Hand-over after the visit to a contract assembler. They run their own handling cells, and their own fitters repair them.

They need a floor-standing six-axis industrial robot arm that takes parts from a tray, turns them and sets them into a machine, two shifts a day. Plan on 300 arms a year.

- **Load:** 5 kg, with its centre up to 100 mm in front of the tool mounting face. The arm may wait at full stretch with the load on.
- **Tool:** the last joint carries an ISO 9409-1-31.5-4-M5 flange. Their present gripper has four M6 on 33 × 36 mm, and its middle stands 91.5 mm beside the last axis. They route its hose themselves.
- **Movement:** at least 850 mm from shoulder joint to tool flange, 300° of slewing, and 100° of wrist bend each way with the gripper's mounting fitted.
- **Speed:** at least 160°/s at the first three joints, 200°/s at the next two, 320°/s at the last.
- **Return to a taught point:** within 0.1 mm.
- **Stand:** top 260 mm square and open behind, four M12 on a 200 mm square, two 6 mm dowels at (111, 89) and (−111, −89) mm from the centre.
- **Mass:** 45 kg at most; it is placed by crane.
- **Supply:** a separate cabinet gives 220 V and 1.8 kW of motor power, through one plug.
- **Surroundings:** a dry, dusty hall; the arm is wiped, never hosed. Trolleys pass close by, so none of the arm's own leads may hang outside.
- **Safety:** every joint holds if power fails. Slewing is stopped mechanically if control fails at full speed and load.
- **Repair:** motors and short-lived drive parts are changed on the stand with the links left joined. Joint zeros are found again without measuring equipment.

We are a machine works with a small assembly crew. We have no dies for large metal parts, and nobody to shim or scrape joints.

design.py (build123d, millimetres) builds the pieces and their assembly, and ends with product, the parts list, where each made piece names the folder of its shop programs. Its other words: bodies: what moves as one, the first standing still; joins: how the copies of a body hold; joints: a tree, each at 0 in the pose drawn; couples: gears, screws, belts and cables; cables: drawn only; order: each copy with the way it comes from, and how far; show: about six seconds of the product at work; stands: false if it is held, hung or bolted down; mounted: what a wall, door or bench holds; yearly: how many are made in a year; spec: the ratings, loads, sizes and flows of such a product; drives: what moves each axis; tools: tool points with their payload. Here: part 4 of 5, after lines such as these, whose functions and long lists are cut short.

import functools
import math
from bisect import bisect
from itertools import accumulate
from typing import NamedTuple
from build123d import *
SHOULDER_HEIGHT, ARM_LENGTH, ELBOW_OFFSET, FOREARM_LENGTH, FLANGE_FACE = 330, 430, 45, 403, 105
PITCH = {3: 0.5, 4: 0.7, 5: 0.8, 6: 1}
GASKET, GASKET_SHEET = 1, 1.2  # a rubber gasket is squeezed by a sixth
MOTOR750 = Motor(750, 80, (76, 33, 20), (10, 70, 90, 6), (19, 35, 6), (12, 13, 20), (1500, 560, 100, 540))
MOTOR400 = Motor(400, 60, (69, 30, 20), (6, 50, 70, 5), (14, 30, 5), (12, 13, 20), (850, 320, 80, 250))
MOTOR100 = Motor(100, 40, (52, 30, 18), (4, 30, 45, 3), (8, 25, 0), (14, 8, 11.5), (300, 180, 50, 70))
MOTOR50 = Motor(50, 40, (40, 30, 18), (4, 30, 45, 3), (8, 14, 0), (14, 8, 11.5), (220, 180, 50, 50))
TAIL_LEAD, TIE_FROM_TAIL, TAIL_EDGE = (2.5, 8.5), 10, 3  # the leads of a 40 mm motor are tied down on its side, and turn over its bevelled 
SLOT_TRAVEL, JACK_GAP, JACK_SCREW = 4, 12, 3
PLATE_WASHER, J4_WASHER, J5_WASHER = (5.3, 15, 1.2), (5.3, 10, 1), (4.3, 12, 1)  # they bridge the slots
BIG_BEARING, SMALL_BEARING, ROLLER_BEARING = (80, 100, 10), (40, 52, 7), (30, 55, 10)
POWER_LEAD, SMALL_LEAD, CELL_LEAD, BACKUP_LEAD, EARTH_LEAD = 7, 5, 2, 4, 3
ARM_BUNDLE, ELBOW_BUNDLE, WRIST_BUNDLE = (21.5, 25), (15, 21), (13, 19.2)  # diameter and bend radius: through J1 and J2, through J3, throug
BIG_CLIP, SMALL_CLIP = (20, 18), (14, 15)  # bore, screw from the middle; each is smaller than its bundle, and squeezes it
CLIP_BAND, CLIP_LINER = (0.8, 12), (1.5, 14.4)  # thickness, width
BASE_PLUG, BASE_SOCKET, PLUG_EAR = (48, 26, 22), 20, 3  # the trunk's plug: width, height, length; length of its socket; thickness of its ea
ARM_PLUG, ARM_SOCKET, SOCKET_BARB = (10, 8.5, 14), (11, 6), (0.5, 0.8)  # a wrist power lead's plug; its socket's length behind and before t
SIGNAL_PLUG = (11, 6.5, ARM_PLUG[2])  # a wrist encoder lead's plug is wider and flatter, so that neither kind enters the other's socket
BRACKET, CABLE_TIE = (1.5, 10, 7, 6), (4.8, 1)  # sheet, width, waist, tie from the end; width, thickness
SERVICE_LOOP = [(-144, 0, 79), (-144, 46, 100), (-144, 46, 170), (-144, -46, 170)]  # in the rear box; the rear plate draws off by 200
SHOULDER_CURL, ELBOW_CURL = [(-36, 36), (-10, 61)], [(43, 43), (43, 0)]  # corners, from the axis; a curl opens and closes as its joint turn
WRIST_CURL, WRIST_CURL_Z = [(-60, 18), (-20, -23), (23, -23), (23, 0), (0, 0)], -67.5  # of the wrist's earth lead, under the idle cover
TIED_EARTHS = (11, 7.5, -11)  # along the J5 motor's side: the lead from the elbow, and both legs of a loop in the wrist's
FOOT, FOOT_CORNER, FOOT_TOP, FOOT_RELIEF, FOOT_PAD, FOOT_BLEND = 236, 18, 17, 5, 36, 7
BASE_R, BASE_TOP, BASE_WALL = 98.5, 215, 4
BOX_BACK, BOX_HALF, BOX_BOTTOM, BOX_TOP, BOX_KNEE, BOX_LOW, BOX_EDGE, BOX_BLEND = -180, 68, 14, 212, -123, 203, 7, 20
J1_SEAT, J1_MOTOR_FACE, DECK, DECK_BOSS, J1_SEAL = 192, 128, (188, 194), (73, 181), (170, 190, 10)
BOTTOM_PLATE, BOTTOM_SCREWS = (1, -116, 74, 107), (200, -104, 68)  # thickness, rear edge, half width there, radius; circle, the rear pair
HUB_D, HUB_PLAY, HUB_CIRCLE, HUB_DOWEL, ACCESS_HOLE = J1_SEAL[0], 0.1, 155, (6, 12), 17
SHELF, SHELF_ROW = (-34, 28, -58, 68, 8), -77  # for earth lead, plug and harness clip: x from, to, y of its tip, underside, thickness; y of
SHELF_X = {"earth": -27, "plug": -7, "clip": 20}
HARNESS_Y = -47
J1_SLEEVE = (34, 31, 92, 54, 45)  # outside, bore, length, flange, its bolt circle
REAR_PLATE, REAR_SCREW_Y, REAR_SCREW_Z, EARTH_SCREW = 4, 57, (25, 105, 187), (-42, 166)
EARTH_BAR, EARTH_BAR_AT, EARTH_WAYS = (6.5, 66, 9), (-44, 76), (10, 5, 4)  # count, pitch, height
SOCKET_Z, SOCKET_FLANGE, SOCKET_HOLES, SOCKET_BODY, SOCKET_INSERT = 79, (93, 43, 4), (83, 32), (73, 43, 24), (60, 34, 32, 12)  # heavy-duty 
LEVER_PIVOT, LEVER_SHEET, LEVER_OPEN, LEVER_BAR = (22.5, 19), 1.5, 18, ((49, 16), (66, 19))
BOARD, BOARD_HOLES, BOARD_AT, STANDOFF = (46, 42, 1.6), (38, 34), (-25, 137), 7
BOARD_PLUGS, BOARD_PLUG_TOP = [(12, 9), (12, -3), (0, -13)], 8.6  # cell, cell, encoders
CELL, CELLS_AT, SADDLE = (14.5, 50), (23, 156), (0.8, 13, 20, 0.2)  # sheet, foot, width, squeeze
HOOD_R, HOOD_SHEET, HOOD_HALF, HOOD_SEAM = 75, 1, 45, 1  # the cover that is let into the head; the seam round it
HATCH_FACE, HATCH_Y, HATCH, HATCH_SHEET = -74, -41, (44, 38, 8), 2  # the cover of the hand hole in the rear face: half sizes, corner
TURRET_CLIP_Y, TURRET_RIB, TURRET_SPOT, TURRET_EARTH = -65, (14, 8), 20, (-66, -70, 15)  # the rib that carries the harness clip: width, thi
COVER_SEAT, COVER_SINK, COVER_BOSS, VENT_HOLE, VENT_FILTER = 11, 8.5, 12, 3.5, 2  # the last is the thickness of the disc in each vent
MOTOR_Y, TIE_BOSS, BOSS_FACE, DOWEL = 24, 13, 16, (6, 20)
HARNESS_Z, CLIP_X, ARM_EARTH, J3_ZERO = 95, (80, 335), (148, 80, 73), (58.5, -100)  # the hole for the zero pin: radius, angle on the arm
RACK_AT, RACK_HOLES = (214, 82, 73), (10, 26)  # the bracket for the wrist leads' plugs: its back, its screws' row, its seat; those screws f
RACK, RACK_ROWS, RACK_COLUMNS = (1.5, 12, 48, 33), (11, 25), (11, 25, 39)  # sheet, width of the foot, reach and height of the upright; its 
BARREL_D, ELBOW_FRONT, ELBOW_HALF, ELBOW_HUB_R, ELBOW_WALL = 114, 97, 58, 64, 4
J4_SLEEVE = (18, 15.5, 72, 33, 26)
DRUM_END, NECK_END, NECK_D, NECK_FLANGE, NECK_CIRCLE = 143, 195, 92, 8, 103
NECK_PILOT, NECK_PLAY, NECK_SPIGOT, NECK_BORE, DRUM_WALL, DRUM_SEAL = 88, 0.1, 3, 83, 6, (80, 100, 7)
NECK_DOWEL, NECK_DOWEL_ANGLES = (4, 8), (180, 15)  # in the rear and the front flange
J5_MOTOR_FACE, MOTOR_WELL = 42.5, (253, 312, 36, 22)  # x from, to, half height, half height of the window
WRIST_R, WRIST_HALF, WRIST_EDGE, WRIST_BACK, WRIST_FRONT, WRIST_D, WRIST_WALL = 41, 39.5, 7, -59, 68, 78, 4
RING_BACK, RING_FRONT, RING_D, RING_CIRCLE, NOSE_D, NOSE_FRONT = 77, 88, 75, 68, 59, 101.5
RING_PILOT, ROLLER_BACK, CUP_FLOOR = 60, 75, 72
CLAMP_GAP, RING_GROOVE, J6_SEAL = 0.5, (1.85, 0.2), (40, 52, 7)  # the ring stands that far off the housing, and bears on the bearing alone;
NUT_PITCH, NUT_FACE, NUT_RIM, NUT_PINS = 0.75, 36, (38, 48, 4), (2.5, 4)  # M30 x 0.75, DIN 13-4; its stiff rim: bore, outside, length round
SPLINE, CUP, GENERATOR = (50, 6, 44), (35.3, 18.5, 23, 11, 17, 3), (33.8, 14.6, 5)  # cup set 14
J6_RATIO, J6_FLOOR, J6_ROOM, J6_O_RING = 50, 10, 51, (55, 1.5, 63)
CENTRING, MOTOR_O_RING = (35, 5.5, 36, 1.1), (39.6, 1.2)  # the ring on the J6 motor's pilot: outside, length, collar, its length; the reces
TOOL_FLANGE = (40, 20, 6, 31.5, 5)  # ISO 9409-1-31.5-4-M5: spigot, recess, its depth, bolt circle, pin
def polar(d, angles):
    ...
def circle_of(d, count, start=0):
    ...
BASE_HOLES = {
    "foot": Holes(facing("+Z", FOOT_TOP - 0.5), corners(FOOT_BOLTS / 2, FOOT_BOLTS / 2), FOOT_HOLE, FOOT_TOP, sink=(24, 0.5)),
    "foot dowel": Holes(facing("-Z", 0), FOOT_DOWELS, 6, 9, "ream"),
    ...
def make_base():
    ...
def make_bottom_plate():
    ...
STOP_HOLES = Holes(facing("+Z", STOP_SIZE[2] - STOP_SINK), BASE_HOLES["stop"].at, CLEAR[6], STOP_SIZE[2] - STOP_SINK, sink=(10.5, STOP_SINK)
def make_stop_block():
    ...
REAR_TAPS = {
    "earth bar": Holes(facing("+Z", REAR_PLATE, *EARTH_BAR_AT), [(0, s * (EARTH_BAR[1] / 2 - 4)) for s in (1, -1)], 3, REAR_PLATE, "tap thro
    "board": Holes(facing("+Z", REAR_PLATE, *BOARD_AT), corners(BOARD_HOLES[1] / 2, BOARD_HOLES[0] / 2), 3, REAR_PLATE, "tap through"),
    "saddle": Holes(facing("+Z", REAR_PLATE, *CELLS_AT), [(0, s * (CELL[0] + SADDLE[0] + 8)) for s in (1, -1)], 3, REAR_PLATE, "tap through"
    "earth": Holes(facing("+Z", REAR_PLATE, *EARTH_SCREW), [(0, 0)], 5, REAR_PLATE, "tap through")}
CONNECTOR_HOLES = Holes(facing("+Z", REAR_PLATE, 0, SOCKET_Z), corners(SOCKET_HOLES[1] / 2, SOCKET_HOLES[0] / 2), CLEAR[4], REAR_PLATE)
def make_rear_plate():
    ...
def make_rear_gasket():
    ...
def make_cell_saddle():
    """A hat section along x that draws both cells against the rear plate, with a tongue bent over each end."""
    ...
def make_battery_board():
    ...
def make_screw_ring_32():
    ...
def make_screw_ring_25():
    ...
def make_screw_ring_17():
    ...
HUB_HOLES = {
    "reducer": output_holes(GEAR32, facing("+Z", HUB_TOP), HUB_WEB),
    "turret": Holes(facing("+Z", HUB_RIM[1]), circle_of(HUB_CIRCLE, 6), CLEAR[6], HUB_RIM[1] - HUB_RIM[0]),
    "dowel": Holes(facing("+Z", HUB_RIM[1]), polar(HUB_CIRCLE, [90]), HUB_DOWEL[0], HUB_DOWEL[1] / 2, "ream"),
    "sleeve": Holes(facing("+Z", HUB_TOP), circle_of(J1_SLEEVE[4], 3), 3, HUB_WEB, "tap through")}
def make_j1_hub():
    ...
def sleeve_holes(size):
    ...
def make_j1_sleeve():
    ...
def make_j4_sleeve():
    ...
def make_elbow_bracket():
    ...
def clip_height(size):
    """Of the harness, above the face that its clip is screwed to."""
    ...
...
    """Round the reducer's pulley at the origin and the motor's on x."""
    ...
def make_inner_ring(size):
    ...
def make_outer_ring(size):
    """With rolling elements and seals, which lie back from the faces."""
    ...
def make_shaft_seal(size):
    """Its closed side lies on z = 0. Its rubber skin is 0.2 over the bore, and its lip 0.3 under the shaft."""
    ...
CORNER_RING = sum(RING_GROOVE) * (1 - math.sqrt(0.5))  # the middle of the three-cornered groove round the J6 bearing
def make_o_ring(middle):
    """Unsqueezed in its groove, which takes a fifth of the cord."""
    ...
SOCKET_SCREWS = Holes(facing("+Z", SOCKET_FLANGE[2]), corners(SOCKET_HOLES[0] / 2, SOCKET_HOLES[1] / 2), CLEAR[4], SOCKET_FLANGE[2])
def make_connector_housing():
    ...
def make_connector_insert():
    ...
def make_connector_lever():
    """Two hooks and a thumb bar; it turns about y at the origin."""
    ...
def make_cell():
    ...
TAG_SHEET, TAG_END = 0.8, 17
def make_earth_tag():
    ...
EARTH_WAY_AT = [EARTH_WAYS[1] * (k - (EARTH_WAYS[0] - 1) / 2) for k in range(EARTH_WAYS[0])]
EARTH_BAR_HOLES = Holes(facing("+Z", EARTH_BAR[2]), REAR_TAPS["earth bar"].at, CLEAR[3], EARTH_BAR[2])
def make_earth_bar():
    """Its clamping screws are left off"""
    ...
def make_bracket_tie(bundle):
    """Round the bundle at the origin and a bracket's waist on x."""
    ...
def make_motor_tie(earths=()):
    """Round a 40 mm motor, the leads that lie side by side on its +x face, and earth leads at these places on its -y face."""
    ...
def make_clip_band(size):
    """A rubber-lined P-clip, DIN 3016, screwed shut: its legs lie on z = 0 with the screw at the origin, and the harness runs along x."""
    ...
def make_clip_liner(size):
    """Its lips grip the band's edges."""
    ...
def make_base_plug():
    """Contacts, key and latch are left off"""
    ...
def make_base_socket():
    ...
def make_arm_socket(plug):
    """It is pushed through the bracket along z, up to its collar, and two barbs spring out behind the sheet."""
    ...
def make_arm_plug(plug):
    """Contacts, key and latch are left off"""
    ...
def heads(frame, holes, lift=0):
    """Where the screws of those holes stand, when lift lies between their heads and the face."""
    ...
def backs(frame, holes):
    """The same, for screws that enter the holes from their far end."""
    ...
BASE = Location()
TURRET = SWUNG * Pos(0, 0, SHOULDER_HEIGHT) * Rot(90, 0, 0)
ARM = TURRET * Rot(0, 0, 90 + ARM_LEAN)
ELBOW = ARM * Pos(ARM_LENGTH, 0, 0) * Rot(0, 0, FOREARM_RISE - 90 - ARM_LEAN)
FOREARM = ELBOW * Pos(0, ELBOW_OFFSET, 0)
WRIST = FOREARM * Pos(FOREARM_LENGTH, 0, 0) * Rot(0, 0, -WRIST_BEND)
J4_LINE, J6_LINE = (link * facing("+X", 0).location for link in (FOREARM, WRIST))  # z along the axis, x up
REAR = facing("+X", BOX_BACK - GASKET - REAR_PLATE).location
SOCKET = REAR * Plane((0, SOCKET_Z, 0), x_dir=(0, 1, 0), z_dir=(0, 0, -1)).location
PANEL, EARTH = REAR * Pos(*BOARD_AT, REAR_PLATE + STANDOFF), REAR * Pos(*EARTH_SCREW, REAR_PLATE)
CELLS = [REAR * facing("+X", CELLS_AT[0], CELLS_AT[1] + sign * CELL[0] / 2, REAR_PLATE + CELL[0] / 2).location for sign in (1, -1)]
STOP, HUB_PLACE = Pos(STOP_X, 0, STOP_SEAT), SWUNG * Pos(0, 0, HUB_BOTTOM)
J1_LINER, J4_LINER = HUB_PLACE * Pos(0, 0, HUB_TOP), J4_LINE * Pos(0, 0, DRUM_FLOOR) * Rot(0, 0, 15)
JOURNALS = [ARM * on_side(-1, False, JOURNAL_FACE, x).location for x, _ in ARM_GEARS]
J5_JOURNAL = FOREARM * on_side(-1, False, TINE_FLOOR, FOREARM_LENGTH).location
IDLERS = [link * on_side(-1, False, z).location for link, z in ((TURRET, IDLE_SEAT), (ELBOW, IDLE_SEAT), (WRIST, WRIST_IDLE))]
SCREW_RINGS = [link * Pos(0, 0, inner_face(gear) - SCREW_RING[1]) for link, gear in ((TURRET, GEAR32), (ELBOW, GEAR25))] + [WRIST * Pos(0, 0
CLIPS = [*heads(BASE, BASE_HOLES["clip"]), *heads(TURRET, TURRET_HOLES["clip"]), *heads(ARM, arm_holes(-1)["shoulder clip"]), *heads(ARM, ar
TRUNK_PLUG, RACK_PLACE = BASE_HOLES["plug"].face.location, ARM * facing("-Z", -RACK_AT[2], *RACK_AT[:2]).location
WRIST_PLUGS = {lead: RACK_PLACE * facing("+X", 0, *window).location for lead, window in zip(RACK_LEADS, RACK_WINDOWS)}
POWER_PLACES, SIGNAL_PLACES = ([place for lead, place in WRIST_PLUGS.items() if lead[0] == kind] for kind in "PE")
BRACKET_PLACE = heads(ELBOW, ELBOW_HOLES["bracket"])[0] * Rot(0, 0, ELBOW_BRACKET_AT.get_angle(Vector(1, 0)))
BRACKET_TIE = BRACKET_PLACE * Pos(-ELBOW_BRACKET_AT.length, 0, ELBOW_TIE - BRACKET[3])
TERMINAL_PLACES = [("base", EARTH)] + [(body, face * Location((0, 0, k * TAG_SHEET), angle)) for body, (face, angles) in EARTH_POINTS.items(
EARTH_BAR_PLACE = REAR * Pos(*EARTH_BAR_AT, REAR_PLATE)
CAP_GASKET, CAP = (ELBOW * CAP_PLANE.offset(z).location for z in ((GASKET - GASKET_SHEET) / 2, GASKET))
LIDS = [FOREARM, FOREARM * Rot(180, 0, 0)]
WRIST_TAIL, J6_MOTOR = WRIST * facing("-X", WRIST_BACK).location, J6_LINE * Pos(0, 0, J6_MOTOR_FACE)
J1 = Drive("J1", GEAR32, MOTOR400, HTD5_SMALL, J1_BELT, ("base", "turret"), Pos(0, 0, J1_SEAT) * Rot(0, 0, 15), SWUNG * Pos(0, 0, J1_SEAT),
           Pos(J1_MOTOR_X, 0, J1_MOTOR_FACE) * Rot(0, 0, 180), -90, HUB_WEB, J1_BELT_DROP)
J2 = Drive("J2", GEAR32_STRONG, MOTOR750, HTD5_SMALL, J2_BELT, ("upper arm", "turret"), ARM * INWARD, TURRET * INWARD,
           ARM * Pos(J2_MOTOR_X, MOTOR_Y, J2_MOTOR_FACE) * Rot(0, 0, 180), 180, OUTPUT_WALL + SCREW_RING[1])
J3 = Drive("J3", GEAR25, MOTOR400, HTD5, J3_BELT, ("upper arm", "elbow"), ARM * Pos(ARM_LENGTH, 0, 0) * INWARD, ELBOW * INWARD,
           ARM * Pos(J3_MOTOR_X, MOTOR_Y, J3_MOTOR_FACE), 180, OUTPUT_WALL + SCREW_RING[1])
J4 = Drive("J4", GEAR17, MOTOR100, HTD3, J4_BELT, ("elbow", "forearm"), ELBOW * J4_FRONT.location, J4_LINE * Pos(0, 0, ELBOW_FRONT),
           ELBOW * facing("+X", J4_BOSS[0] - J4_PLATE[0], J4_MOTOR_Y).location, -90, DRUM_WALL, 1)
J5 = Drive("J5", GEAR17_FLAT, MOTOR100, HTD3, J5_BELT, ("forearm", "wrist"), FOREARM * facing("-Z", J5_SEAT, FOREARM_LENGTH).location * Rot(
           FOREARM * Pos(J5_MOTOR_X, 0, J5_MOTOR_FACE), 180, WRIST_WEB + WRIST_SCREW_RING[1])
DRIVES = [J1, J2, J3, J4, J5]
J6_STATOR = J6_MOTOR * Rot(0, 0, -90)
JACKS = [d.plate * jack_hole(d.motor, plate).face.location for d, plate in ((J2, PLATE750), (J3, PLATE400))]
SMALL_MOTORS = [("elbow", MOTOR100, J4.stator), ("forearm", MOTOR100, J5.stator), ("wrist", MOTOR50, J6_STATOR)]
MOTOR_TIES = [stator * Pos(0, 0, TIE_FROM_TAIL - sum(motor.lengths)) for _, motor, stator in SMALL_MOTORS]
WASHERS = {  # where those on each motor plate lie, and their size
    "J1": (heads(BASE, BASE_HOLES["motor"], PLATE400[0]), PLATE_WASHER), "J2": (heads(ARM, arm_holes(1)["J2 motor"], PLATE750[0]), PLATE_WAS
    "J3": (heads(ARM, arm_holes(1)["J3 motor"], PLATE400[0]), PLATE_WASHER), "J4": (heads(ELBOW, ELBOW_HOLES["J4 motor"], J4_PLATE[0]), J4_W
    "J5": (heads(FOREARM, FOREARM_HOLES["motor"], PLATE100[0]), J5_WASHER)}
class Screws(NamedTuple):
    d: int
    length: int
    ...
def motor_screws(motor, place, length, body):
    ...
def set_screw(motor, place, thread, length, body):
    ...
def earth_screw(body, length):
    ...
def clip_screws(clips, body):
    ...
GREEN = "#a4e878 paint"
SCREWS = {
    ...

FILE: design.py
    "Stop screw": Screws(6, 35, heads(STOP, STOP_HOLES), "base", finish=GREEN),
    "Rear plate screw": Screws(4, 12, heads(BASE, BASE_HOLES["rear plate"], GASKET + REAR_PLATE), "base", "ISO7380"),
    "Bottom plate screw": Screws(4, 8, heads(BASE, BASE_HOLES["bottom plate"], BOTTOM_PLATE[0]), "base", "ISO7380"),
    "Connector screw": Screws(4, 12, heads(SOCKET, SOCKET_SCREWS), "base"),
    "Board screw": Screws(3, 12, heads(REAR, REAR_TAPS["board"], STANDOFF + BOARD[2]), "base", finish="zinc steel"),
    "Saddle screw": Screws(3, 4, heads(REAR, REAR_TAPS["saddle"], SADDLE[0]), "base", finish="zinc steel"),
    "Earth screw": Screws(5, 12, backs(REAR, REAR_TAPS["earth"]), "base"),
    "Earth bar screw": Screws(3, 12, heads(EARTH_BAR_PLACE, EARTH_BAR_HOLES), "base", finish="zinc steel"),
    "Base earth screw": earth_screw("base", 10), "Turret earth screw": earth_screw("turret", 10), "Arm earth screw": earth_screw("upper arm", 10),
    "Elbow earth screw": earth_screw("elbow", 10), "Forearm earth screw": earth_screw("forearm", 8), "Wrist earth screw": earth_screw("wrist", 8),
    "Base clip screw": clip_screws(CLIPS[:1], "base"), "Turret clip screw": clip_screws(CLIPS[1:2], "turret"), "Clip screw": clip_screws(CLIPS[2:], "upper arm"),
    "Base plug screw": Screws(5, 10, heads(BASE, BASE_HOLES["plug"], PLUG_EAR), "base", finish="zinc steel"),
    "Hatch screw": Screws(4, 8, heads(TURRET, TURRET_HOLES["hatch"], HATCH_SHEET), "turret", "ISO7380", GREEN),
    "Hood screw": Screws(4, 8, [heads(TURRET, holes, HOOD_SHEET)[0] for holes in HOOD_HOLES], "turret", "ISO7380", GREEN),
    "Plug bracket screw": Screws(5, 10, heads(ARM, arm_holes(-1)["plug bracket"], RACK[0]), "upper arm", finish="zinc steel"),
    "Hub screw": Screws(6, 20, backs(HUB_PLACE, HUB_HOLES["turret"]), "turret"),
    "J1 sleeve screw": Screws(3, 10, heads(J1_LINER, sleeve_holes(J1_SLEEVE)["flange"]), "turret"),
    "Bracket screw": Screws(5, 10, [BRACKET_PLACE * Pos(0, 0, BRACKET[0])], "elbow", finish="zinc steel"),
    "Tie screw": Screws(6, 80, heads(ARM, arm_holes(-1)["ties"]), "upper arm"),
    "Journal screw": Screws(5, 12, [p for place in JOURNALS for p in heads(place, ARM_JOURNAL_HOLES["flange"])], "upper arm"),
    "Drive cover screw": Screws(4, 20, heads(ARM, cover_seats(1)), "upper arm"),
    "Cable cover screw": Screws(4, 20, heads(ARM, cover_seats(-1)), "upper arm"),
    "Elbow cap screw": Screws(4, 12, heads(CAP, CAP_HOLES["screws"]), "elbow", finish=GREEN),
    "J4 sleeve screw": Screws(3, 8, heads(J4_LINER, sleeve_holes(J4_SLEEVE)["flange"]), "forearm"),
    "Rear neck screw": Screws(5, 16, backs(J4_LINE, NECK_HOLES["drum"]), "forearm", finish=GREEN),
    "Front neck screw": Screws(5, 16, backs(J4_LINE, NECK_HOLES["forearm"]), "forearm", finish=GREEN),
    "Wrist journal screw": Screws(4, 10, heads(J5_JOURNAL, WRIST_JOURNAL_HOLES["flange"]), "forearm"),
    "Near wrist cover screw": Screws(4, 10, [p for holes in LID_HOLES.values() for p in heads(LIDS[0], holes)], "forearm", "ISO7380", GREEN),
    "Far wrist cover screw": Screws(4, 10, [p for holes in LID_HOLES.values() for p in heads(LIDS[1], holes)], "forearm", "ISO7380", GREEN),
    "Wrist cap screw": Screws(3, 10, heads(WRIST_TAIL, WRIST_CAP_HOLES["screws"]), "wrist", finish=GREEN),
    "J6 motor screw": motor_screws(MOTOR50, J6_MOTOR, 10, "wrist"),
    "J6 set screw": set_screw(MOTOR50, J6_LINE, GENERATOR_THREAD, 4, "J6 rotor"),
    "J6 shaft screw": Screws(SHAFT_THREAD.d, 8, [J6_LINE * Pos(0, 0, SPLINE_FRONT)], "J6 rotor"),
    "Spline screw": Screws(3, 12, heads(J6_LINE, J6_HOUSING_HOLES["spline"], SPLINE[1]), "wrist"),
    "Short ring screw": Screws(3, 16, heads(J6_LINE, J6_HOUSING_HOLES["ring"], RING_FRONT - RING_BACK), "wrist", finish=GREEN),
    "Ring screw": Screws(3, 30, heads(J6_LINE, J6_HOUSING_HOLES["wrist"], RING_FRONT - RING_BACK), "wrist", finish=GREEN),
    "Cup screw": Screws(4, 16, heads(J6_LINE, FLANGE_HOLES["cup"], CUP[5] + CUP_WASHER), "flange"),
    "Tool screw": Screws(5, 12, heads(J6_LINE, TOOL_PLATE_HOLES["flange"]), "flange", "ISO10642")}


def screwed(name):
    screws = SCREWS[name]
    return [(place, make_screw(screws.standard, screws.d, screws.length)) for place in screws.places]


def washers(*joints):
    return [(place, make_washer(*WASHERS[joint][1])) for joint in joints for place in WASHERS[joint][0]]


# ======== Harness

class Bend(NamedTuple):
    """A corner of a cable's run; the cable is fast to the first body before it, and to the second after it."""
    at: Vector
    radius: float
    before: str
    after: str


def bend(body, frame, point, radius=0, after=None):
    return Bend((frame * Pos(*point)).position, radius, body, after or body)


def lanes(bundle, *leads):
    """Where these leads lie, side by side round the outside of a bundle."""
    sizes = [EARTH_LEAD if "earth" in lead else SMALL_LEAD for lead in leads]
    steps = [a + b for a, b in zip(sizes, sizes[1:] + sizes[:1])]
    return dict(zip(leads, polar(bundle[0] - SMALL_LEAD, [360 * s / sum(steps) for s in (0, *accumulate(steps[:-1]))])))


def bends(body, frame, radius, *points):
    return [bend(body, frame, point, radius) for point in points]


TERMINALS = BOX_BACK - GASKET - REAR_PLATE + SOCKET_INSERT[3]
POWER_BEND, SMALL_BEND, EARTH_BEND = (3 * d + 0.2 for d in (POWER_LEAD, SMALL_LEAD, EARTH_LEAD))
HARNESS_LEVEL, ELBOW_LEVEL, LANES_TURN = SHELF[3] - clip_height(BIG_CLIP), -31, 255
LANE_STEP = 2 * math.degrees(math.asin(SMALL_LEAD / (ARM_BUNDLE[0] - SMALL_LEAD)))
ARM_LANES = {  # packed tight: the thick leads and the earth leads in a row, and four thin leads on each side of it
    **dict(zip(("P2", "P3"), circle_of(POWER_LEAD, 2))), **dict(zip(("earth", "second earth"), circle_of(ARM_BUNDLE[0] - EARTH_LEAD, 2))),
    **dict(zip(("P6", "P4", "E5", "E2", "E3", "P5", "E4", "E6"), polar(ARM_BUNDLE[0] - SMALL_LEAD, [side + (k - 1.5) * LANE_STEP for side in (90, 270) for k in range(4)])))}
ELBOW_LANES = {**lanes(ELBOW_BUNDLE, "P6", "P4", "E5", "E4", "E6", "P5"), "earth": (0, 0)}
TRUNK = {  # each stretch has its lanes and its corners
    "loop": (ARM_LANES, bends("base", BASE, ARM_BUNDLE[1], (TERMINALS, 0, SOCKET_Z), *SERVICE_LOOP, (SERVICE_LOOP[-1][0], HARNESS_Y, HARNESS_LEVEL))),
    "base": (ARM_LANES, bends("base", BASE, ARM_BUNDLE[1], *[(*p, HARNESS_LEVEL) for p in ((54, HARNESS_Y), (54, 7), (0, 0))])),
    "shoulder": (ARM_LANES, [bend("turret", TURRET, (0, 0, 0), ARM_BUNDLE[1]),
                             *bends("upper arm", ARM, ARM_BUNDLE[1], *[(*p, -HARNESS_Z) for p in ((0, 0), *SHOULDER_CURL, (CLIP_X[0] + 25, SHOULDER_CURL[-1][1]))])]),
    "arm": (ELBOW_LANES, bends("upper arm", ARM, ELBOW_BUNDLE[1], (CLIP_X[1] - 25, ELBOW_CURL[0][1], -HARNESS_Z), *[(ARM_LENGTH + x, y, -HARNESS_Z) for x, y in (*ELBOW_CURL, (0, 0))])),
    "elbow": (lanes(WRIST_BUNDLE, "P6", "earth", "E5", "E6", "P5"),
              [*bends("elbow", ELBOW, WRIST_BUNDLE[1], (0, 0, ELBOW_LEVEL), (0, ELBOW_OFFSET, ELBOW_LEVEL), (12, ELBOW_OFFSET, 0)), bend("forearm", FOREARM, (NECK_END, 0, 0), WRIST_BUNDLE[1])])}


def lane(lead):
    """That lead's own corners, in each stretch of the trunk that it runs in."""
    trunk = [(name, places, corner) for name, (places, run) in TRUNK.items() for corner in run]
    ways = [(b.at - a.at).normalized() for (*_, a), (*_, b) in zip(trunk, trunk[1:])]
    across, runs = Vector(0, 1, 0).rotate(Axis.X, LANES_TURN), {}
    for (name, places, corner), a, b in zip(trunk, ways[:1] + ways, ways + ways[-1:]):
        if lead not in places:
            break
        side, turn, inward = across * places[lead][0] + a.cross(across) * places[lead][1], a.get_angle(b), 0
        if turn > 0.1:
            normal = a.cross(b).normalized()
            inward, across = side.dot(normal.cross(a)), across.rotate(Axis((0, 0, 0), normal), turn)
        runs.setdefault(name, []).append(corner._replace(at=corner.at + side - a * inward * math.tan(math.radians(turn / 2)), radius=corner.radius - inward))
    return runs


def listed(vector, digits=2):
    return [round(v, digits) for v in vector]


def cable(d, finish, run):
    """Straights and arcs through these corners."""
    ways = [(b.at - a.at).normalized() for a, b in zip(run, run[1:])]
    through = [(run[0].after, run[0].at, ways[0])]
    for corner, a, b in zip(run[1:], ways, ways[1:]):
        reach = corner.radius * math.tan(math.radians(a.get_angle(b) / 2))
        through += [(corner.before, corner.at - a * reach, a), (corner.after, corner.at + b * reach, b)]
    through.append((run[-1].before, run[-1].at, ways[-1]))
    return {"d": d, "finish": finish, "through": [[body, listed(at), listed(along, 4)] for body, at, along in through]}


def plugged(body, motor, stator, k, end, lead_in):
    """The last corner and the end of a lead, at the front end (1) or rear end (-1) of a socket on the motor's side."""
    mouth = plug_middles(motor)[k] + Vector(0, 0, end * motor.plug[2] / 2)
    return [bend(body, stator, mouth + Vector(0, 0, end * lead_in), POWER_BEND), bend(body, stator, mouth)]


def down_the_side(motor, y, start):
    """Corners of a lead that lies on a 40 mm motor from that far behind its flange, and turns over its tail."""
    return [(motor.side / 2 + TAIL_LEAD[0], y, z) for z in (-start, -sum(motor.lengths) - TAIL_LEAD[1])]


def tail_plugged(body, motor, stator, k, start):
    """The same, on to its socket."""
    first, last = down_the_side(motor, plug_middles(motor)[k].Y, start)
    return bends(body, stator, SMALL_BEND, first, last, (motor.plug[0] / 2, *last[1:]))


def shifted(corner, body, frame, radius, **to):
    """A new corner on the straight that leaves this one along an axis of the frame."""
    x, y, z = (frame.inverse() * Pos(corner.at)).position
    return bend(body, frame, (to.get("x", x), y, to.get("z", z)), radius)


def to_socket(run):
    """From the base connector, round the service loop, to the socket for the trunk."""
    return run["loop"] + [shifted(run["loop"][-1], "base", BASE, 0, x=SHELF_X["plug"] - BASE_PLUG[2] / 2 - BASE_SOCKET)]


def from_plug(run):
    """From the trunk's plug, through the base's clip, to the J1 axis."""
    return [shifted(run["loop"][-1], "base", BASE, 0, x=SHELF_X["plug"] + BASE_PLUG[2] / 2)] + run["base"]


def lengths(lead):
    """That motor lead's corners, from plug to plug; the last length is still to be led to its motor."""
    run = lane(lead)
    trunk = from_plug(run) + run["shoulder"]
    if lead not in WRIST_PLUGS:
        return [to_socket(run), trunk]
    back, front = -ARM_SOCKET[0], ARM_SOCKET[1] + ARM_PLUG[2]
    ends = bends("upper arm", WRIST_PLUGS[lead], SMALL_BEND, *[(0, 0, z) for z in (back - 12, back, front, front + 12)])
    return [to_socket(run), trunk + ends[:2], ends[2:] + run["arm"] + run.get("elbow", [])]


def motor_leads(k):
    """The six power and brake leads (0), or the six encoder leads (1)."""
    leads = [lengths("PE"[k] + n) for n in "23456"]
    j2, j3, j4, j5, j6 = (runs[-1] for runs in leads)
    sign, (elbow, forearm, wrist), beside = 1 - 2 * k, SMALL_MOTORS, MOTOR100.side / 2 + TAIL_LEAD[0]
    start, row = 3 + 5 * sign, 48.5 + 4.5 * sign  # J1's leads lie in a loop of their own beside the motor
    j1 = bends("base", BASE, POWER_BEND, (TERMINALS, start, 56), (-151 - sign, start, 56), (-118 - 2 * sign, row, 56), (20, row, 56), (20, row, 100))
    j1 += plugged("base", MOTOR400, J1.stator, k, 1, 68)
    j2 += plugged("upper arm", MOTOR750, J2.stator, k, -1, 30)
    j3 += [bend("upper arm", ARM, (RACK_AT[0] - 20, MOTOR_Y - 4 - 7.5 * sign, -HARNESS_Z - 3), POWER_BEND), *plugged("upper arm", MOTOR400, J3.stator, k, -1, 50)]
    j4 += [shifted(j4[-1], "elbow", ARM, SMALL_BEND, z=-beside), *tail_plugged(*elbow, k, 0)[1:]]
    j5 += tail_plugged(*forearm, k, J5_MOTOR_FACE)
    j6 += [*bends("forearm", J5.stator, SMALL_BEND, *down_the_side(MOTOR100, -12 * sign, J5_MOTOR_FACE)), *bends("forearm", FOREARM, SMALL_BEND, (355, 12 * sign, -63), (380, 26 * sign, -63)),
           bend("forearm", WRIST, (0, sign * plug_middles(MOTOR50)[0].Y, -63), SMALL_BEND), *tail_plugged(*wrist, k, J6_MOTOR_FACE)]
    sizes = [SMALL_LEAD] * 6 if k else [POWER_LEAD] * 3 + [SMALL_LEAD] * 3
    return [cable(d, "green plastic" if k else "orange plastic", run) for d, runs in zip(sizes, [[j1], *leads]) for run in runs]

def earth_leads():
    """The connector's earth contact feeds the bar; from it one lead goes to the rear plate, one to the base, and one from link to link up to the wrist.
    A clip or a tie grips each lead between its terminal and the joint that it crosses."""
    def tag(k, lead_in, rise=0):
        """Into that terminal, straight or over an arch."""
        body, place = TERMINAL_PLACES[k]
        return bends(body, place, EARTH_BEND, *[(TAG_END + x, 0, z + 2.3) for x, z in [(lead_in, rise)] * bool(rise) + [(lead_in, 0), (0, 0)]])

    def bar(k):
        x, y, z = EARTH_BAR_AT[0] + EARTH_BAR[0] / 2, EARTH_BAR_AT[1] + EARTH_WAY_AT[k], REAR_PLATE + EARTH_WAYS[2]
        return bends("base", REAR, EARTH_BEND, (x, y, z), (x + 10, y, z), (x + 10, y, z + 19))

    def tied(k, *heights):
        """Along the J5 motor's side, under its tie."""
        return bends("forearm", FOREARM, EARTH_BEND, *[(J5_MOTOR_X + TIED_EARTHS[k], (MOTOR100.side + EARTH_LEAD) / 2, z) for z in heights])

    run, second, beside = lane("earth"), lane("second earth"), -MOTOR100.side / 2 - TAIL_LEAD[0]
    contact = bends("base", REAR, EARTH_BEND, *[(-12, EARTH_BAR_AT[1] + EARTH_WAY_AT[0], z) for z in (SOCKET_INSERT[3], REAR_PLATE + EARTH_WAYS[2] + 19)])
    clip = SHOULDER_HEIGHT + TURRET_CLIP_Y
    leads = [contact + bar(0)[::-1],
             bar(7) + tag(0, 12, 20),
             bar(8) + run["loop"][2:] + [shifted(run["loop"][-1], "base", BASE, EARTH_BEND, x=-70)] + tag(1, 6),
             bar(9) + to_socket(second)[2:],
             from_plug(second) + [shifted(second["base"][-1], "turret", BASE, EARTH_BEND, z=clip + 22)] + tag(2, 10),
             tag(3, 10)[::-1] + [bend("turret", TURRET, (-12, TURRET_CLIP_Y - 21, -24), EARTH_BEND), shifted(run["base"][-1], "turret", BASE, EARTH_BEND, z=clip - 21)]
             + run["shoulder"][:-1] + [run["shoulder"][-1]._replace(radius=EARTH_BEND)] + tag(4, 8),
             tag(5, 8)[::-1] + bends("upper arm", ARM, EARTH_BEND, (195, 91, -80), (250, 91, -86)) + run["arm"] + [shifted(run["arm"][-1], "elbow", ARM, EARTH_BEND, z=beside - 3)]
             + bends("elbow", ELBOW, EARTH_BEND, (-32, J4_MOTOR_Y + 12, beside), (-62, J4_MOTOR_Y + 12, beside), (-55, ELBOW_OFFSET, beside)) + tag(6, 10, 22),
             tag(7, 10, 22)[::-1] + [shifted(run["elbow"][-1], "elbow", FOREARM, EARTH_BEND, x=8), run["elbow"][-1], bend("forearm", FOREARM, (250, 23, -10), EARTH_BEND)]
             + tied(0, -10, -57) + [bend("forearm", FOREARM, (310, 22.5, -56), EARTH_BEND)] + tag(8, 4),
             tag(9, 4)[::-1] + [bend("forearm", FOREARM, (305, 29.5, -56), EARTH_BEND)] + tied(1, -57, -25) + tied(2, -25, WRIST_CURL_Z)
             + bends("forearm", FOREARM, EARTH_BEND, *[(FOREARM_LENGTH + x, y, WRIST_CURL_Z) for x, y in WRIST_CURL])
             + bends("wrist", WRIST, EARTH_BEND, (0, 0, beside), (WRIST_BACK, 0, beside)) + tag(10, 13)]
    return [cable(EARTH_LEAD, "yellow plastic", lead) for lead in leads]


def panel_leads():
    """Each cell to the board, and the board to the six encoders' backup pairs, which leave their sleeves behind the connector."""
    def over(d, start, end, height):
        return cable(d, "red plastic", bends("base", REAR, 3 * d + 0.2, start, (*start[:2], height), (*end[:2], height), end))
    sockets = [(BOARD_AT[0] + x, BOARD_AT[1] + y, REAR_PLATE + STANDOFF + BOARD_PLUG_TOP) for x, y in BOARD_PLUGS]
    cells = [(CELLS_AT[0] + CELL[1] / 2 - 5, CELLS_AT[1] + sign * CELL[0] / 2, REAR_PLATE + CELL[0]) for sign in (1, -1)]
    return [over(CELL_LEAD, start, end, 26) for start, end in zip(cells, sockets)] + [over(BACKUP_LEAD, sockets[2], (-4, SOCKET_Z + 22, SOCKET_INSERT[3]), 33)]


if __name__ == "__main__":
    pulley_32, pulley_17, plate_60, journal, wrist_cover, lever = make_pulley_32(), make_pulley_17(), make_motor_plate_60(), make_arm_journal(), make_wrist_cover(), make_connector_lever()
    assembly = Compound(children=[
        BASE * make_base(),  # Base-1
        Pos(0, 0, FOOT_RELIEF - BOTTOM_PLATE[0]) * make_bottom_plate(),  # Bottom plate-1
        STOP * make_stop_block(),  # Stop block-1
        REAR * make_rear_plate(),  # Rear plate-1
        REAR * Pos(0, 0, REAR_PLATE + (GASKET - GASKET_SHEET) / 2) * make_rear_gasket(),  # Rear gasket-1
        SOCKET * make_connector_housing(),  # Connector housing-1
        SOCKET * make_connector_insert(),  # Connector insert-1
        SOCKET * Pos(LEVER_PIVOT[0], 0, LEVER_PIVOT[1]) * lever,  # Connector lever-1
        SOCKET * Rot(0, 0, 180) * Pos(LEVER_PIVOT[0], 0, LEVER_PIVOT[1]) * Rot(0, -LEVER_OPEN, 0) * lever,  # Connector lever-2
        *[place * make_nut(4, 7, 3.2) for place in heads(REAR, CONNECTOR_HOLES)],  # Connector nut
        PANEL * make_battery_board(),  # Battery board-1
        *[place * make_spacer() for place in heads(REAR, REAR_TAPS["board"])],  # Board spacer
        *[place * make_cell() for place in CELLS],  # Backup cell
        REAR * Pos(*CELLS_AT, REAR_PLATE) * make_cell_saddle(),  # Cell saddle-1
        EARTH_BAR_PLACE * make_earth_bar(),  # Earth bar-1
        *[place * make_earth_tag() for _, place in TERMINAL_PLACES],  # Earth terminal
        EARTH * Pos(0, 0, TAG_SHEET) * make_nut(5, 8, 4.7),  # Earth nut-1
        *[place * screw for place, screw in screwed("Stop screw")],  # Stop screw
        *[place * screw for place, screw in screwed("Rear plate screw")],  # Rear plate screw
        *[place * screw for place, screw in screwed("Bottom plate screw")],  # Bottom plate screw
        *[place * screw for place, screw in screwed("Connector screw")],  # Connector screw
        *[place * screw for place, screw in screwed("Board screw")],  # Board screw
        *[place * screw for place, screw in screwed("Saddle screw")],  # Saddle screw
        *[place * screw for place, screw in screwed("Earth screw")],  # Earth screw
        *[place * screw for place, screw in screwed("Base earth screw")],  # Base earth screw
        *[place * screw for place, screw in screwed("Base clip screw")],  # Base clip screw
        TRUNK_PLUG * make_base_plug(),  # Base plug-1
        TRUNK_PLUG * make_base_socket(),  # Base socket-1
        *[place * screw for place, screw in screwed("Base plug screw")],  # Base plug screw
        *[place * screw for place, screw in screwed("Earth bar screw")],  # Earth bar screw
        *[place * screw for place, screw in screwed("Turret earth screw")],  # Turret earth screw
        *[place * screw for place, screw in screwed("Arm earth screw")],  # Arm earth screw
        *[place * screw for place, screw in screwed("Elbow earth screw")],  # Elbow earth screw
        *[place * screw for place, screw in screwed("Forearm earth screw")],  # Forearm earth screw
        *[place * screw for place, screw in screwed("Wrist earth screw")],  # Wrist earth screw
        J1.housing * make_reducer_housing(J1.gear),  # J1 reducer housing-1
        J1.output * make_reducer_output(J1.gear),  # J1 reducer output-1
        J1.input * make_reducer_input(J1.gear),  # J1 reducer input-1
        J1.pulley * pulley_32,  # Pulley 32-1
        J1.belt * make_belt(J1.form, J1.length),  # J1 belt-1
        J1.plate * plate_60,  # Motor plate 60-1
        J1.stator * make_motor_stator(J1.motor),  # J1 motor stator-1
        J1.stator * make_motor_brake(J1.motor),  # J1 motor brake-1
        J1.stator * make_motor_encoder(J1.motor),  # J1 motor encoder-1
        J1.rotor * make_motor_rotor(J1.motor),  # J1 motor rotor-1
        J1.pinion * make_motor_pulley(J1.form, J1.motor),  # J1 motor pulley-1
        *[place * screw for place, screw in screwed("J1 reducer screw")],  # J1 reducer screw
        *[place * screw for place, screw in screwed("J1 output screw")],  # J1 output screw
        *[place * screw for place, screw in screwed("J1 pulley screw")],  # J1 pulley screw
        *[place * screw for place, screw in screwed("J1 motor screw")],  # J1 motor screw
        *[place * screw for place, screw in screwed("J1 set screw")],  # J1 set screw
        *[place * screw for place, screw in screwed("J1 plate screw")],  # J1 plate screw
        *[place * screw for place, screw in screwed("J1 tension screw")],  # J1 tension screw
        *[place * washer for place, washer in washers("J1", "J2", "J3")],  # Plate washer
        Pos(0, 0, BASE_TOP) * Rot(180, 0, 0) * make_shaft_seal(J1_SEAL),  # J1 seal-1
        HUB_PLACE * make_j1_hub(),  # J1 hub-1
        J1_LINER * make_j1_sleeve(),  # J1 sleeve-1
        heads(HUB_PLACE, HUB_HOLES["dowel"], -HUB_DOWEL[1] / 2)[0] * make_dowel(*HUB_DOWEL),  # Hub dowel-1
        TURRET * make_turret(),  # Turret-1
        TURRET * make_turret_hood(),  # Turret hood-1
        TURRET * HATCH_SEAT.location * make_turret_hatch(),  # Turret hatch-1
        *[place * screw for place, screw in screwed("Hood screw")],  # Hood screw
        *[place * screw for place, screw in screwed("Hatch screw")],  # Hatch screw
        *[place * screw for place, screw in screwed("Turret clip screw")],  # Turret clip screw
        SCREW_RINGS[0] * make_screw_ring_32(),  # Screw ring 32-1
        *[place * screw for place, screw in screwed("Hub screw")],  # Hub screw
        *[place * screw for place, screw in screwed("J1 sleeve screw")],  # J1 sleeve screw
        ARM * make_arm_drive_half(),  # Arm drive half-1
        ARM * make_arm_cable_half(),  # Arm cable half-1
        ARM * make_arm_drive_cover(),  # Arm drive cover-1
        ARM * make_arm_cable_cover(),  # Arm cable cover-1
        *[place * make_vent_filter() for side in (1, -1) for place in heads(ARM, vents(side))],  # Vent filter
        *[ARM * Pos(*p, -DOWEL[1] / 2) * make_dowel(*DOWEL) for p in DOWELS],  # Arm dowel
        *[place * journal for place in JOURNALS],  # Arm journal
        *[place * make_outer_ring(BIG_BEARING) for place in IDLERS[:2]],  # Arm bearing outer ring
        *[place * make_inner_ring(BIG_BEARING) for place in IDLERS[:2]],  # Arm bearing inner ring
        *[place * make_clip_band(BIG_CLIP) for place in CLIPS[:3]],  # Harness clip
        *[place * make_clip_liner(BIG_CLIP) for place in CLIPS[:3]],  # Harness clip liner
        CLIPS[3] * make_clip_band(SMALL_CLIP),  # Small harness clip-1
        CLIPS[3] * make_clip_liner(SMALL_CLIP),  # Small harness clip liner-1
        RACK_PLACE * make_plug_bracket(),  # Plug bracket-1
        *[place * make_arm_socket(ARM_PLUG) for place in POWER_PLACES],  # Arm socket
        *[place * make_arm_plug(ARM_PLUG) for place in POWER_PLACES],  # Arm plug
        *[place * make_arm_socket(SIGNAL_PLUG) for place in SIGNAL_PLACES],  # Signal socket
        *[place * make_arm_plug(SIGNAL_PLUG) for place in SIGNAL_PLACES],  # Signal plug
        *[place * screw for place, screw in screwed("Plug bracket screw")],  # Plug bracket screw
        *[place * make_nut(JACK_SCREW, 5.5, 2.4) for place in JACKS],  # Tension nut
        *[place * screw for place, screw in screwed("Tension screw")],  # Tension screw
        *[place * screw for place, screw in screwed("Tie screw")],  # Tie screw
        *[place * screw for place, screw in screwed("Journal screw")],  # Journal screw
        *[place * screw for place, screw in screwed("Clip screw")],  # Clip screw
        *[place * screw for place, screw in screwed("Drive cover screw")],  # Drive cover screw
        *[place * screw for place, screw in screwed("Cable cover screw")],  # Cable cover screw
        J2.housing * make_reducer_housing(J2.gear),  # J2 reducer housing-1
        J2.output * make_reducer_output(J2.gear),  # J2 reducer output-1
        J2.input * make_reducer_input(J2.gear),  # J2 reducer input-1
        J2.pulley * pulley_32,  # Pulley 32-2
        J2.belt * make_belt(J2.form, J2.length),  # J2 belt-1
        J2.plate * make_motor_plate_80(),  # Motor plate 80-1
        J2.stator * make_motor_stator(J2.motor),  # J2 motor stator-1
        J2.stator * make_motor_brake(J2.motor),  # J2 motor brake-1
        J2.stator * make_motor_encoder(J2.motor),  # J2 motor encoder-1
        J2.rotor * make_motor_rotor(J2.motor),  # J2 motor rotor-1
        J2.pinion * make_motor_pulley(J2.form, J2.motor),  # J2 motor pulley-1
        *[place * screw for place, screw in screwed("J2 reducer screw")],  # J2 reducer screw
        *[place * screw for place, screw in screwed("J2 output screw")],  # J2 output screw
        *[place * screw for place, screw in screwed("J2 pulley screw")],  # J2 pulley screw
        *[place * screw for place, screw in screwed("J2 motor screw")],  # J2 motor screw
        *[place * screw for place, screw in screwed("J2 set screw")],  # J2 set screw
        *[place * screw for place, screw in screwed("J2 plate screw")],  # J2 plate screw
        J3.housing * make_reducer_housing(J3.gear),  # J3 reducer housing-1
        J3.output * make_reducer_output(J3.gear),  # J3 reducer output-1
        J3.input * make_reducer_input(J3.gear),  # J3 reducer input-1
        J3.pulley * make_pulley_25(),  # Pulley 25-1
        J3.belt * make_belt(J3.form, J3.length),  # J3 belt-1
        J3.plate * plate_60,  # Motor plate 60-2
        J3.stator * make_motor_stator(J3.motor),  # J3 motor stator-1
        J3.stator * make_motor_brake(J3.motor),  # J3 motor brake-1
        J3.stator * make_motor_encoder(J3.motor),  # J3 motor encoder-1
        J3.rotor * make_motor_rotor(J3.motor),  # J3 motor rotor-1
        J3.pinion * make_motor_pulley(J3.form, J3.motor),  # J3 motor pulley-1
        *[place * screw for place, screw in screwed("J3 reducer screw")],  # J3 reducer screw
        *[place * screw for place, screw in screwed("J3 output screw")],  # J3 output screw
        *[place * screw for place, screw in screwed("J3 pulley screw")],  # J3 pulley screw
        *[place * screw for place, screw in screwed("J3 motor screw")],  # J3 motor screw
        *[place * screw for place, screw in screwed("J3 set screw")],  # J3 set screw
        *[place * screw for place, screw in screwed("J3 plate screw")],  # J3 plate screw
        ELBOW * make_elbow(),  # Elbow-1
        SCREW_RINGS[1] * make_screw_ring_25(),  # Screw ring 25-1
        BRACKET_PLACE * make_elbow_bracket(),  # Elbow bracket-1
        BRACKET_TIE * make_bracket_tie(WRIST_BUNDLE),  # Elbow tie-1
        *[place * screw for place, screw in screwed("Bracket screw")],  # Bracket screw
        *[place * make_motor_tie() for place in MOTOR_TIES[::2]],  # Motor tie
        MOTOR_TIES[1] * make_motor_tie(TIED_EARTHS),  # Forearm tie-1
        CAP_GASKET * make_cap_gasket(),  # Cap gasket-1
        CAP * make_elbow_cap(),  # Elbow cap-1
        *[place * screw for place, screw in screwed("Elbow cap screw")],  # Elbow cap screw
        J4.housing * make_reducer_housing(J4.gear),  # J4 reducer housing-1
        J4.output * make_reducer_output(J4.gear),  # J4 reducer output-1
        J4.input * make_reducer_input(J4.gear),  # J4 reducer input-1
        J4.pulley * pulley_17,  # Pulley 17-1
        J4.belt * make_belt(J4.form, J4.length),  # J4 belt-1
        J4.plate * make_j4_motor_plate(),  # J4 motor plate-1
        J4.stator * make_motor_stator(J4.motor),  # J4 motor stator-1
        J4.stator * make_motor_brake(J4.motor),  # J4 motor brake-1
        J4.stator * make_motor_encoder(J4.motor),  # J4 motor encoder-1
        J4.rotor * make_motor_rotor(J4.motor),  # J4 motor rotor-1
        J4.pinion * make_motor_pulley(J4.form, J4.motor),  # J4 motor pulley-1
        *[place * screw for place, screw in screwed("J4 reducer screw")],  # J4 reducer screw
        *[place * screw for place, screw in screwed("J4 output screw")],  # J4 output screw
        *[place * screw for place, screw in screwed("J4 pulley screw")],  # J4 pulley screw
        *[place * screw for place, screw in screwed("J4 motor screw")],  # J4 motor screw
        *[place * screw for place, screw in screwed("J4 set screw")],  # J4 set screw
        *[place * screw for place, screw in screwed("J4 plate screw")],  # J4 plate screw
        *[place * washer for place, washer in washers("J4")],  # J4 plate washer
        J4_LINE * make_drum(),  # Drum-1
        J4_LINE * Pos(0, 0, ELBOW_FRONT + 1) * make_shaft_seal(DRUM_SEAL),  # Drum seal-1
        J4_LINER * make_j4_sleeve(),  # J4 sleeve-1
        J4_LINE * make_neck(),  # Neck-1
        *[J4_LINE * Pos(*at[0], z - NECK_DOWEL[1] / 2) * make_dowel(*NECK_DOWEL) for at, z in ((REAR_DOWEL, DRUM_END), (FRONT_DOWEL, NECK_END))],  # Neck dowel
        FOREARM * make_forearm(),  # Forearm-1
        *[place * wrist_cover for place in LIDS],  # Wrist cover
        J5_JOURNAL * make_wrist_journal(),  # Wrist journal-1
        IDLERS[2] * make_outer_ring(SMALL_BEARING),  # Wrist bearing outer ring-1
        IDLERS[2] * make_inner_ring(SMALL_BEARING),  # Wrist bearing inner ring-1
        *[place * screw for place, screw in screwed("J4 sleeve screw")],  # J4 sleeve screw
        *[place * screw for place, screw in screwed("Rear neck screw")],  # Rear neck screw
        *[place * screw for place, screw in screwed("Front neck screw")],  # Front neck screw
        *[place * screw for place, screw in screwed("Wrist journal screw")],  # Wrist journal screw
        *[place * screw for place, screw in screwed("Near wrist cover screw")],  # Near wrist cover screw
        *[place * screw for place, screw in screwed("Far wrist cover screw")],  # Far wrist cover screw
        J5.housing * make_reducer_housing(J5.gear),  # J5 reducer housing-1
        J5.output * make_reducer_output(J5.gear),  # J5 reducer output-1
        J5.input * make_reducer_input(J5.gear),  # J5 reducer input-1
        J5.pulley * pulley_17,  # Pulley 17-2
        J5.belt * make_belt(J5.form, J5.length),  # J5 belt-1
        J5.plate * make_j5_motor_plate(),  # J5 motor plate-1
        J5.stator * make_motor_stator(J5.motor),  # J5 motor stator-1
        J5.stator * make_motor_brake(J5.motor),  # J5 motor brake-1
        J5.stator * make_motor_encoder(J5.motor),  # J5 motor encoder-1
        J5.rotor * make_motor_rotor(J5.motor),  # J5 motor rotor-1
        J5.pinion * make_motor_pulley(J5.form, J5.motor),  # J5 motor pulley-1
        *[place * screw for place, screw in screwed("J5 reducer screw")],  # J5 reducer screw
        *[place * screw for place, screw in screwed("J5 output screw")],  # J5 output screw
        *[place * screw for place, screw in screwed("J5 pulley screw")],  # J5 pulley screw
        *[place * screw for place, screw in screwed("J5 motor screw")],  # J5 motor screw
        *[place * screw for place, screw in screwed("J5 set screw")],  # J5 set screw
        *[place * screw for place, screw in screwed("J5 plate screw")],  # J5 plate screw
        *[place * washer for place, washer in washers("J5")],  # J5 plate washer
        WRIST * make_wrist_housing(),  # Wrist housing-1
        SCREW_RINGS[2] * make_screw_ring_17(),  # Screw ring 17-1
        WRIST_TAIL * make_wrist_cap(),  # Wrist cap-1
        J6_STATOR * make_motor_stator(MOTOR50),  # J6 motor stator-1
        J6_STATOR * make_motor_brake(MOTOR50),  # J6 motor brake-1
        J6_STATOR * make_motor_encoder(MOTOR50),  # J6 motor encoder-1
        J6_MOTOR * make_motor_rotor(MOTOR50),  # J6 motor rotor-1
        J6_LINE * make_j6_centring_ring(),  # J6 centring ring-1
        J6_MOTOR * Pos(0, 0, MOTOR_O_RING[1] / 2) * make_o_ring((CENTRING[2] + J6_O_RING[1]) / 2),  # J6 motor O-ring-1
        J6_LINE * make_wave_generator(),  # J6 wave generator-1
        J6_LINE * make_circular_spline(),  # J6 circular spline-1
        J6_LINE * make_flexspline(),  # J6 flexspline-1
        J6_LINE * make_j6_housing(),  # J6 housing-1
        J6_LINE * Pos(0, 0, J6_O_RING[2]) * make_o_ring(O_RING_GROOVE[2] + J6_O_RING[1] / 2),  # J6 O-ring-1
        J6_LINE * Pos(0, 0, ROLLER_BACK) * make_outer_ring(ROLLER_BEARING),  # J6 bearing outer ring-1
        J6_LINE * Pos(0, 0, ROLLER_BACK) * make_inner_ring(ROLLER_BEARING),  # J6 bearing inner ring-1
        J6_LINE * make_j6_ring(),  # J6 ring-1
        J6_LINE * Pos(0, 0, ROLLER_FRONT - CORNER_RING) * make_o_ring(ROLLER_BEARING[1] / 2 + CORNER_RING),  # J6 bearing O-ring-1
        J6_LINE * Pos(0, 0, NOSE_FRONT) * Rot(180, 0, 0) * make_shaft_seal(J6_SEAL),  # J6 seal-1
        J6_LINE * Pos(0, 0, CUP_FLOOR - CUP[5] - CUP_WASHER) * make_cup_washer(),  # Cup washer-1
        J6_LINE * make_j6_bearing_nut(),  # J6 bearing nut-1
        J6_LINE * make_output_flange(),  # Output flange-1
        J6_LINE * Pos(*TOOL_PIN[0], FLANGE_FACE - FLANGE_HOLES["pin"].depth) * make_dowel(TOOL_FLANGE[4], 12),  # Tool dowel-1
        J6_LINE * make_tool_plate(),  # Tool plate-1
        *[place * screw for place, screw in screwed("Wrist cap screw")],  # Wrist cap screw
        *[place * screw for place, screw in screwed("J6 motor screw")],  # J6 motor screw
        *[place * screw for place, screw in screwed("J6 set screw")],  # J6 set screw
        *[place * screw for place, screw in screwed("J6 shaft screw")],  # J6 shaft screw
        *[place * screw for place, screw in screwed("Spline screw")],  # Spline screw
        *[place * screw for place, screw in screwed("Short ring screw")],  # Short ring screw
        *[place * screw for place, screw in screwed("Ring screw")],  # Ring screw
        *[place * screw for place, screw in screwed("Cup screw")],  # Cup screw
        *[place * screw for place, screw in screwed("Tool screw")],  # Tool screw
    ])


# ======== The product

def copies(*names):
    """Each copy of these screw sets; of other pieces, the one that is numbered, or the only one."""
    return [copy for name in names for copy in ([f"{name}-{k + 1}" for k in range(len(SCREWS[name].places))] if name in SCREWS else [name if "-" in name[-3:] else name + "-1"])]


def threads(holes):
    return [{"male": False, "d": holes.d, "pitch": PITCH[holes.d], "from": listed(holes.face.from_local_coords((*p, 0)), 3), "to": listed(holes.face.from_local_coords((*p, -holes.depth)), 3)} for p in holes.at]


def made(material, finish, *names, **more):
    return {name: {"folder": name.lower().replace(" ", "_"), "material": material, "finish": finish, **more} for name in names}


def bought(name, material, finish, grams, **more):
    return {"bought": name, "material": material, "finish": finish, "grams": grams, **more}


def motor_pieces(joint, motor):
    name = f"AC servo motor {motor.watts} W 220 V, 3000 rpm rated and 6000 at most, {motor.side} mm flange, with shaft seal, 24 V brake and 17-bit absolute encoder"
    name += ", short tapped shaft" * (motor is MOTOR50)
    looks = {"stator": ("steel", "black paint"), "brake": ("steel", "dark grey paint"), "encoder": ("PA6-GF30", "black plastic"), "rotor": ("steel", "bright steel")}
    tapped = {"rotor": {"threads": threads(SHAFT_THREAD)}} if motor is MOTOR50 else {}
    return {f"{joint} motor {part}": bought(name, *look, grams, **tapped.get(part, {})) for (part, look), grams in zip(looks.items(), motor.grams)}


def drive_pieces(d):
    name, kind = f"strain wave reducer, {d.gear.name}, bore {d.gear.shaft[1]}", f"HTD {d.form.pitch}M"
    return {f"{d.name} reducer housing": bought(name, "alloy steel", "grey steel", d.gear.grams[0]),
            f"{d.name} reducer output": bought(name, "bearing steel", "bright steel", d.gear.grams[1], threads=threads(output_threads(d.gear))),
            f"{d.name} reducer input": bought(name, "alloy steel", "bright steel", d.gear.grams[2], threads=threads(input_threads(d.gear))),
            f"{d.name} belt": bought(f"timing belt {kind}, {d.form.width} wide, endless, {d.length} long", "rubber", "black rubber", round(d.length * d.form.width * d.form.pitch / 1500), flexible=True),
            f"{d.name} motor pulley": bought(f"timing pulley {kind}, {d.form.pulley[0]} teeth, {d.form.width} mm belt, bore {d.motor.shaft[0]}", "aluminium 6061", "aluminium",
                                             {40: 170, 32: 105, 24: 14}[d.form.pulley[0]], threads=threads(pulley_thread(d.form, d.motor))),
            **motor_pieces(d.name, d.motor)}


def bearing_pieces(name, kind, size, grams):
    return {f"{name} {ring} ring": bought(f"{kind} {size[0]} x {size[1]} x {size[2]}, sealed", "bearing steel", "ground steel", g) for ring, g in zip(("outer", "inner"), grams)}


def clip_pieces(name, size, grams):
    clip = f"cushioned steel clip DIN 3016, {size[0]} x {CLIP_BAND[1]}, with EPDM liner, for M5"
    return {name: bought(clip, "steel", "zinc steel", grams[0]), name + " liner": bought(clip, "rubber EPDM", "black rubber", grams[1])}

CUP_SET = f"strain wave reducer, cup-type components size 14, ratio {J6_RATIO}, 5.4 N m, generator with Oldham coupling, bore {MOTOR50.shaft[0]}"
CONNECTOR = "heavy-duty connector, size 10B bulkhead housing with two levers and a modular crimp insert: 20 contacts 500 V 16 A, 36 contacts 32 V 4 A, and earth"
TRUNK_CONNECTOR = "in-line modular connector, keyed and latching, with mounting ear: 20 contacts 500 V 16 A, 46 contacts 32 V 4 A, and a leading earth"
LEAD_CONNECTOR = "in-line connector, 6 ways at 3 mm pitch, keyed and latching, 600 V 5 A, snaps into a panel"
SIGNAL_CONNECTOR = "in-line connector, 8 ways at 2 mm pitch, keyed and latching, 250 V 2 A, snaps into a panel"
NUT_THREAD = {"d": ROLLER_BEARING[0], "pitch": NUT_PITCH, "from": [0, 0, CUP_FLOOR], "to": [0, 0, ROLLER_BACK]}
PIECES = {
    # The foundry heat treats the castings that carry load to T6 (yield 180 MPa) before they are machined; elbow cap and wrist covers stay as cast.
    **made("aluminium A356", GREEN, "Base", "Turret", "Arm drive half", "Arm cable half", "Elbow", "Elbow cap", "Forearm", "Wrist cover", "Wrist housing"),
    **made("ABS V0", GREEN, "Arm drive cover", "Arm cable cover"),
    **made("aluminium 6061-T6", GREEN, "Drum", "Neck", "Wrist cap", "J6 housing", "J6 ring"),
    **made("aluminium 6061-T6", "aluminium", "J1 hub", "Arm journal", "Wrist journal", "Pulley 32", "Pulley 25", "Pulley 17", "Motor plate 80", "Motor plate 60", "J4 motor plate", "J5 motor plate", "J6 centring ring"),
    **made("aluminium 6061-T6", "black paint", "Tool plate"),
    **made("aluminium 5052-H32", "aluminium", "Bottom plate", "Plug bracket", "Elbow bracket"),
    **made("aluminium 5052-H32", GREEN, "Turret hood", "Turret hatch"),
    **made("steel C45", GREEN, "Stop block"),
    **made("steel C45", "bright steel", "J6 bearing nut", threads=[{"male": False, **NUT_THREAD}]),
    **made("aluminium 7075-T6", "aluminium", "Output flange", threads=[{"male": True, **NUT_THREAD}]),
    **made("aluminium 5052-H32", "black paint", "Rear plate"),
    **made("stainless steel 304", "stainless steel", "Cup washer", "Screw ring 32", "Screw ring 25", "Screw ring 17"),
    **made("stainless steel 304", "stainless steel", "Cell saddle", flexible=True),
    **made("acetal (POM)", "white plastic", "J1 sleeve", "J4 sleeve"),
    **made("rubber NBR", "black rubber", "Cap gasket", "Rear gasket"),
    **made("FR4", "green plastic", "Battery board"),
    **{name: piece for d in DRIVES for name, piece in drive_pieces(d).items()},
    **motor_pieces("J6", MOTOR50),
    "J6 circular spline": bought(CUP_SET, "cast iron", "grey steel", 45),
    "J6 flexspline": bought(CUP_SET, "alloy steel", "bright steel", 18),
    "J6 wave generator": bought(CUP_SET, "bearing steel", "bright steel", 27, threads=threads(GENERATOR_THREAD)),
    **bearing_pieces("Arm bearing", "thin section ball bearing 6816 C3,", BIG_BEARING, (89, 63)),
    **bearing_pieces("Wrist bearing", "thin section ball bearing 6808 C3,", SMALL_BEARING, (19, 13)),
    **bearing_pieces("J6 bearing", "crossed roller bearing", ROLLER_BEARING, (89, 31)),
    **{name: bought("rotary shaft seal {} x {} x {}".format(*size), "rubber NBR", "black rubber", grams) for name, size, grams in (("J1 seal", J1_SEAL, 85), ("Drum seal", DRUM_SEAL, 20), ("J6 seal", J6_SEAL, 6))},
    **{name: {"bought": f"ORING {bore_d}x{J6_O_RING[1]}", "material": "rubber NBR", "finish": "black rubber"}
       for name, bore_d in (("J6 O-ring", J6_O_RING[0]), ("J6 bearing O-ring", ROLLER_BEARING[1] - 1), ("J6 motor O-ring", CENTRING[2]))},
    "Connector housing": bought(CONNECTOR, "aluminium A380", "dark grey paint", 120),
    "Connector insert": bought(CONNECTOR, "PC", "light grey plastic", 60),
    "Connector lever": bought(CONNECTOR, "steel", "zinc steel", 25),
    "Backup cell": bought("lithium thionyl chloride cell ER14505, 3.6 V 2.4 Ah, with lead and plug", "steel", "purple plastic", 19),
    "Board spacer": bought(f"spacer sleeve 3.2 x 6 x {STANDOFF}", "brass", "nickel", 1),
    "Vent filter": bought(f"sintered stainless steel filter disc {VENT_HOLE} x {VENT_FILTER}", "stainless steel 304", "stainless steel", 0.1),
    "Earth terminal": bought("crimp ring terminal M5, 1.5-2.5 mm2", "copper, tinned", "tin", 1),
    "Earth bar": bought(f"earth bar, {EARTH_WAYS[0]} ways of 2.5 mm2", "brass", "brass", 27),
    **clip_pieces("Harness clip", BIG_CLIP, (8, 2)),
    **clip_pieces("Small harness clip", SMALL_CLIP, (6, 1.5)),
    "Base plug": bought(TRUNK_CONNECTOR, "PA6-GF30", "black plastic", 35),
    "Base socket": bought(TRUNK_CONNECTOR, "PA6-GF30", "black plastic", 40),
    "Arm socket": bought(LEAD_CONNECTOR, "PA6", "black plastic", 2),
    "Arm plug": bought(LEAD_CONNECTOR, "PA6", "black plastic", 1.5),
    "Signal socket": bought(SIGNAL_CONNECTOR, "PA6", "black plastic", 1.5),
    "Signal plug": bought(SIGNAL_CONNECTOR, "PA6", "black plastic", 1.2),
    **{name: bought(f"cable tie {CABLE_TIE[0]} wide, nylon, heat stabilised", "PA6", "black plastic", 1) for name in ("Elbow tie", "Motor tie", "Forearm tie")},
    **{name: bought("large washer {} x {} x {}".format(*size), "steel", "zinc steel", grams) for name, size, grams in (("Plate washer", PLATE_WASHER, 1.5), ("J5 plate washer", J5_WASHER, 0.8))},
    "J4 plate washer": {"bought": "ISO7089 M5"},
    "Connector nut": {"bought": "ISO4032 M4"},
    "Earth nut": {"bought": "ISO4032 M5"},
    "Tension nut": {"bought": f"ISO4032 M{JACK_SCREW}"},
    **{name: {"bought": "ISO2338 {}x{}".format(*size)} for name, size in (("Arm dowel", DOWEL), ("Hub dowel", HUB_DOWEL), ("Neck dowel", NECK_DOWEL))},
    "Tool dowel": {"bought": f"ISO2338 {TOOL_FLANGE[4]}x12"},
    # Screws in reducers, pulleys, the stop and the J6 unit are class 12.9; they and the J6 bearing nut are set with thread locker. The covers take liquid gasket, and tape under them shuts the zero holes of J3 and J5. None of this is drawn
    **{name: {"bought": f"{s.standard} M{s.d}x{s.length}", "finish": s.finish} for name, s in SCREWS.items()}}

PULLEYS = dict(J1="Pulley 32-1", J2="Pulley 32-2", J3="Pulley 25-1", J4="Pulley 17-1", J5="Pulley 17-2")
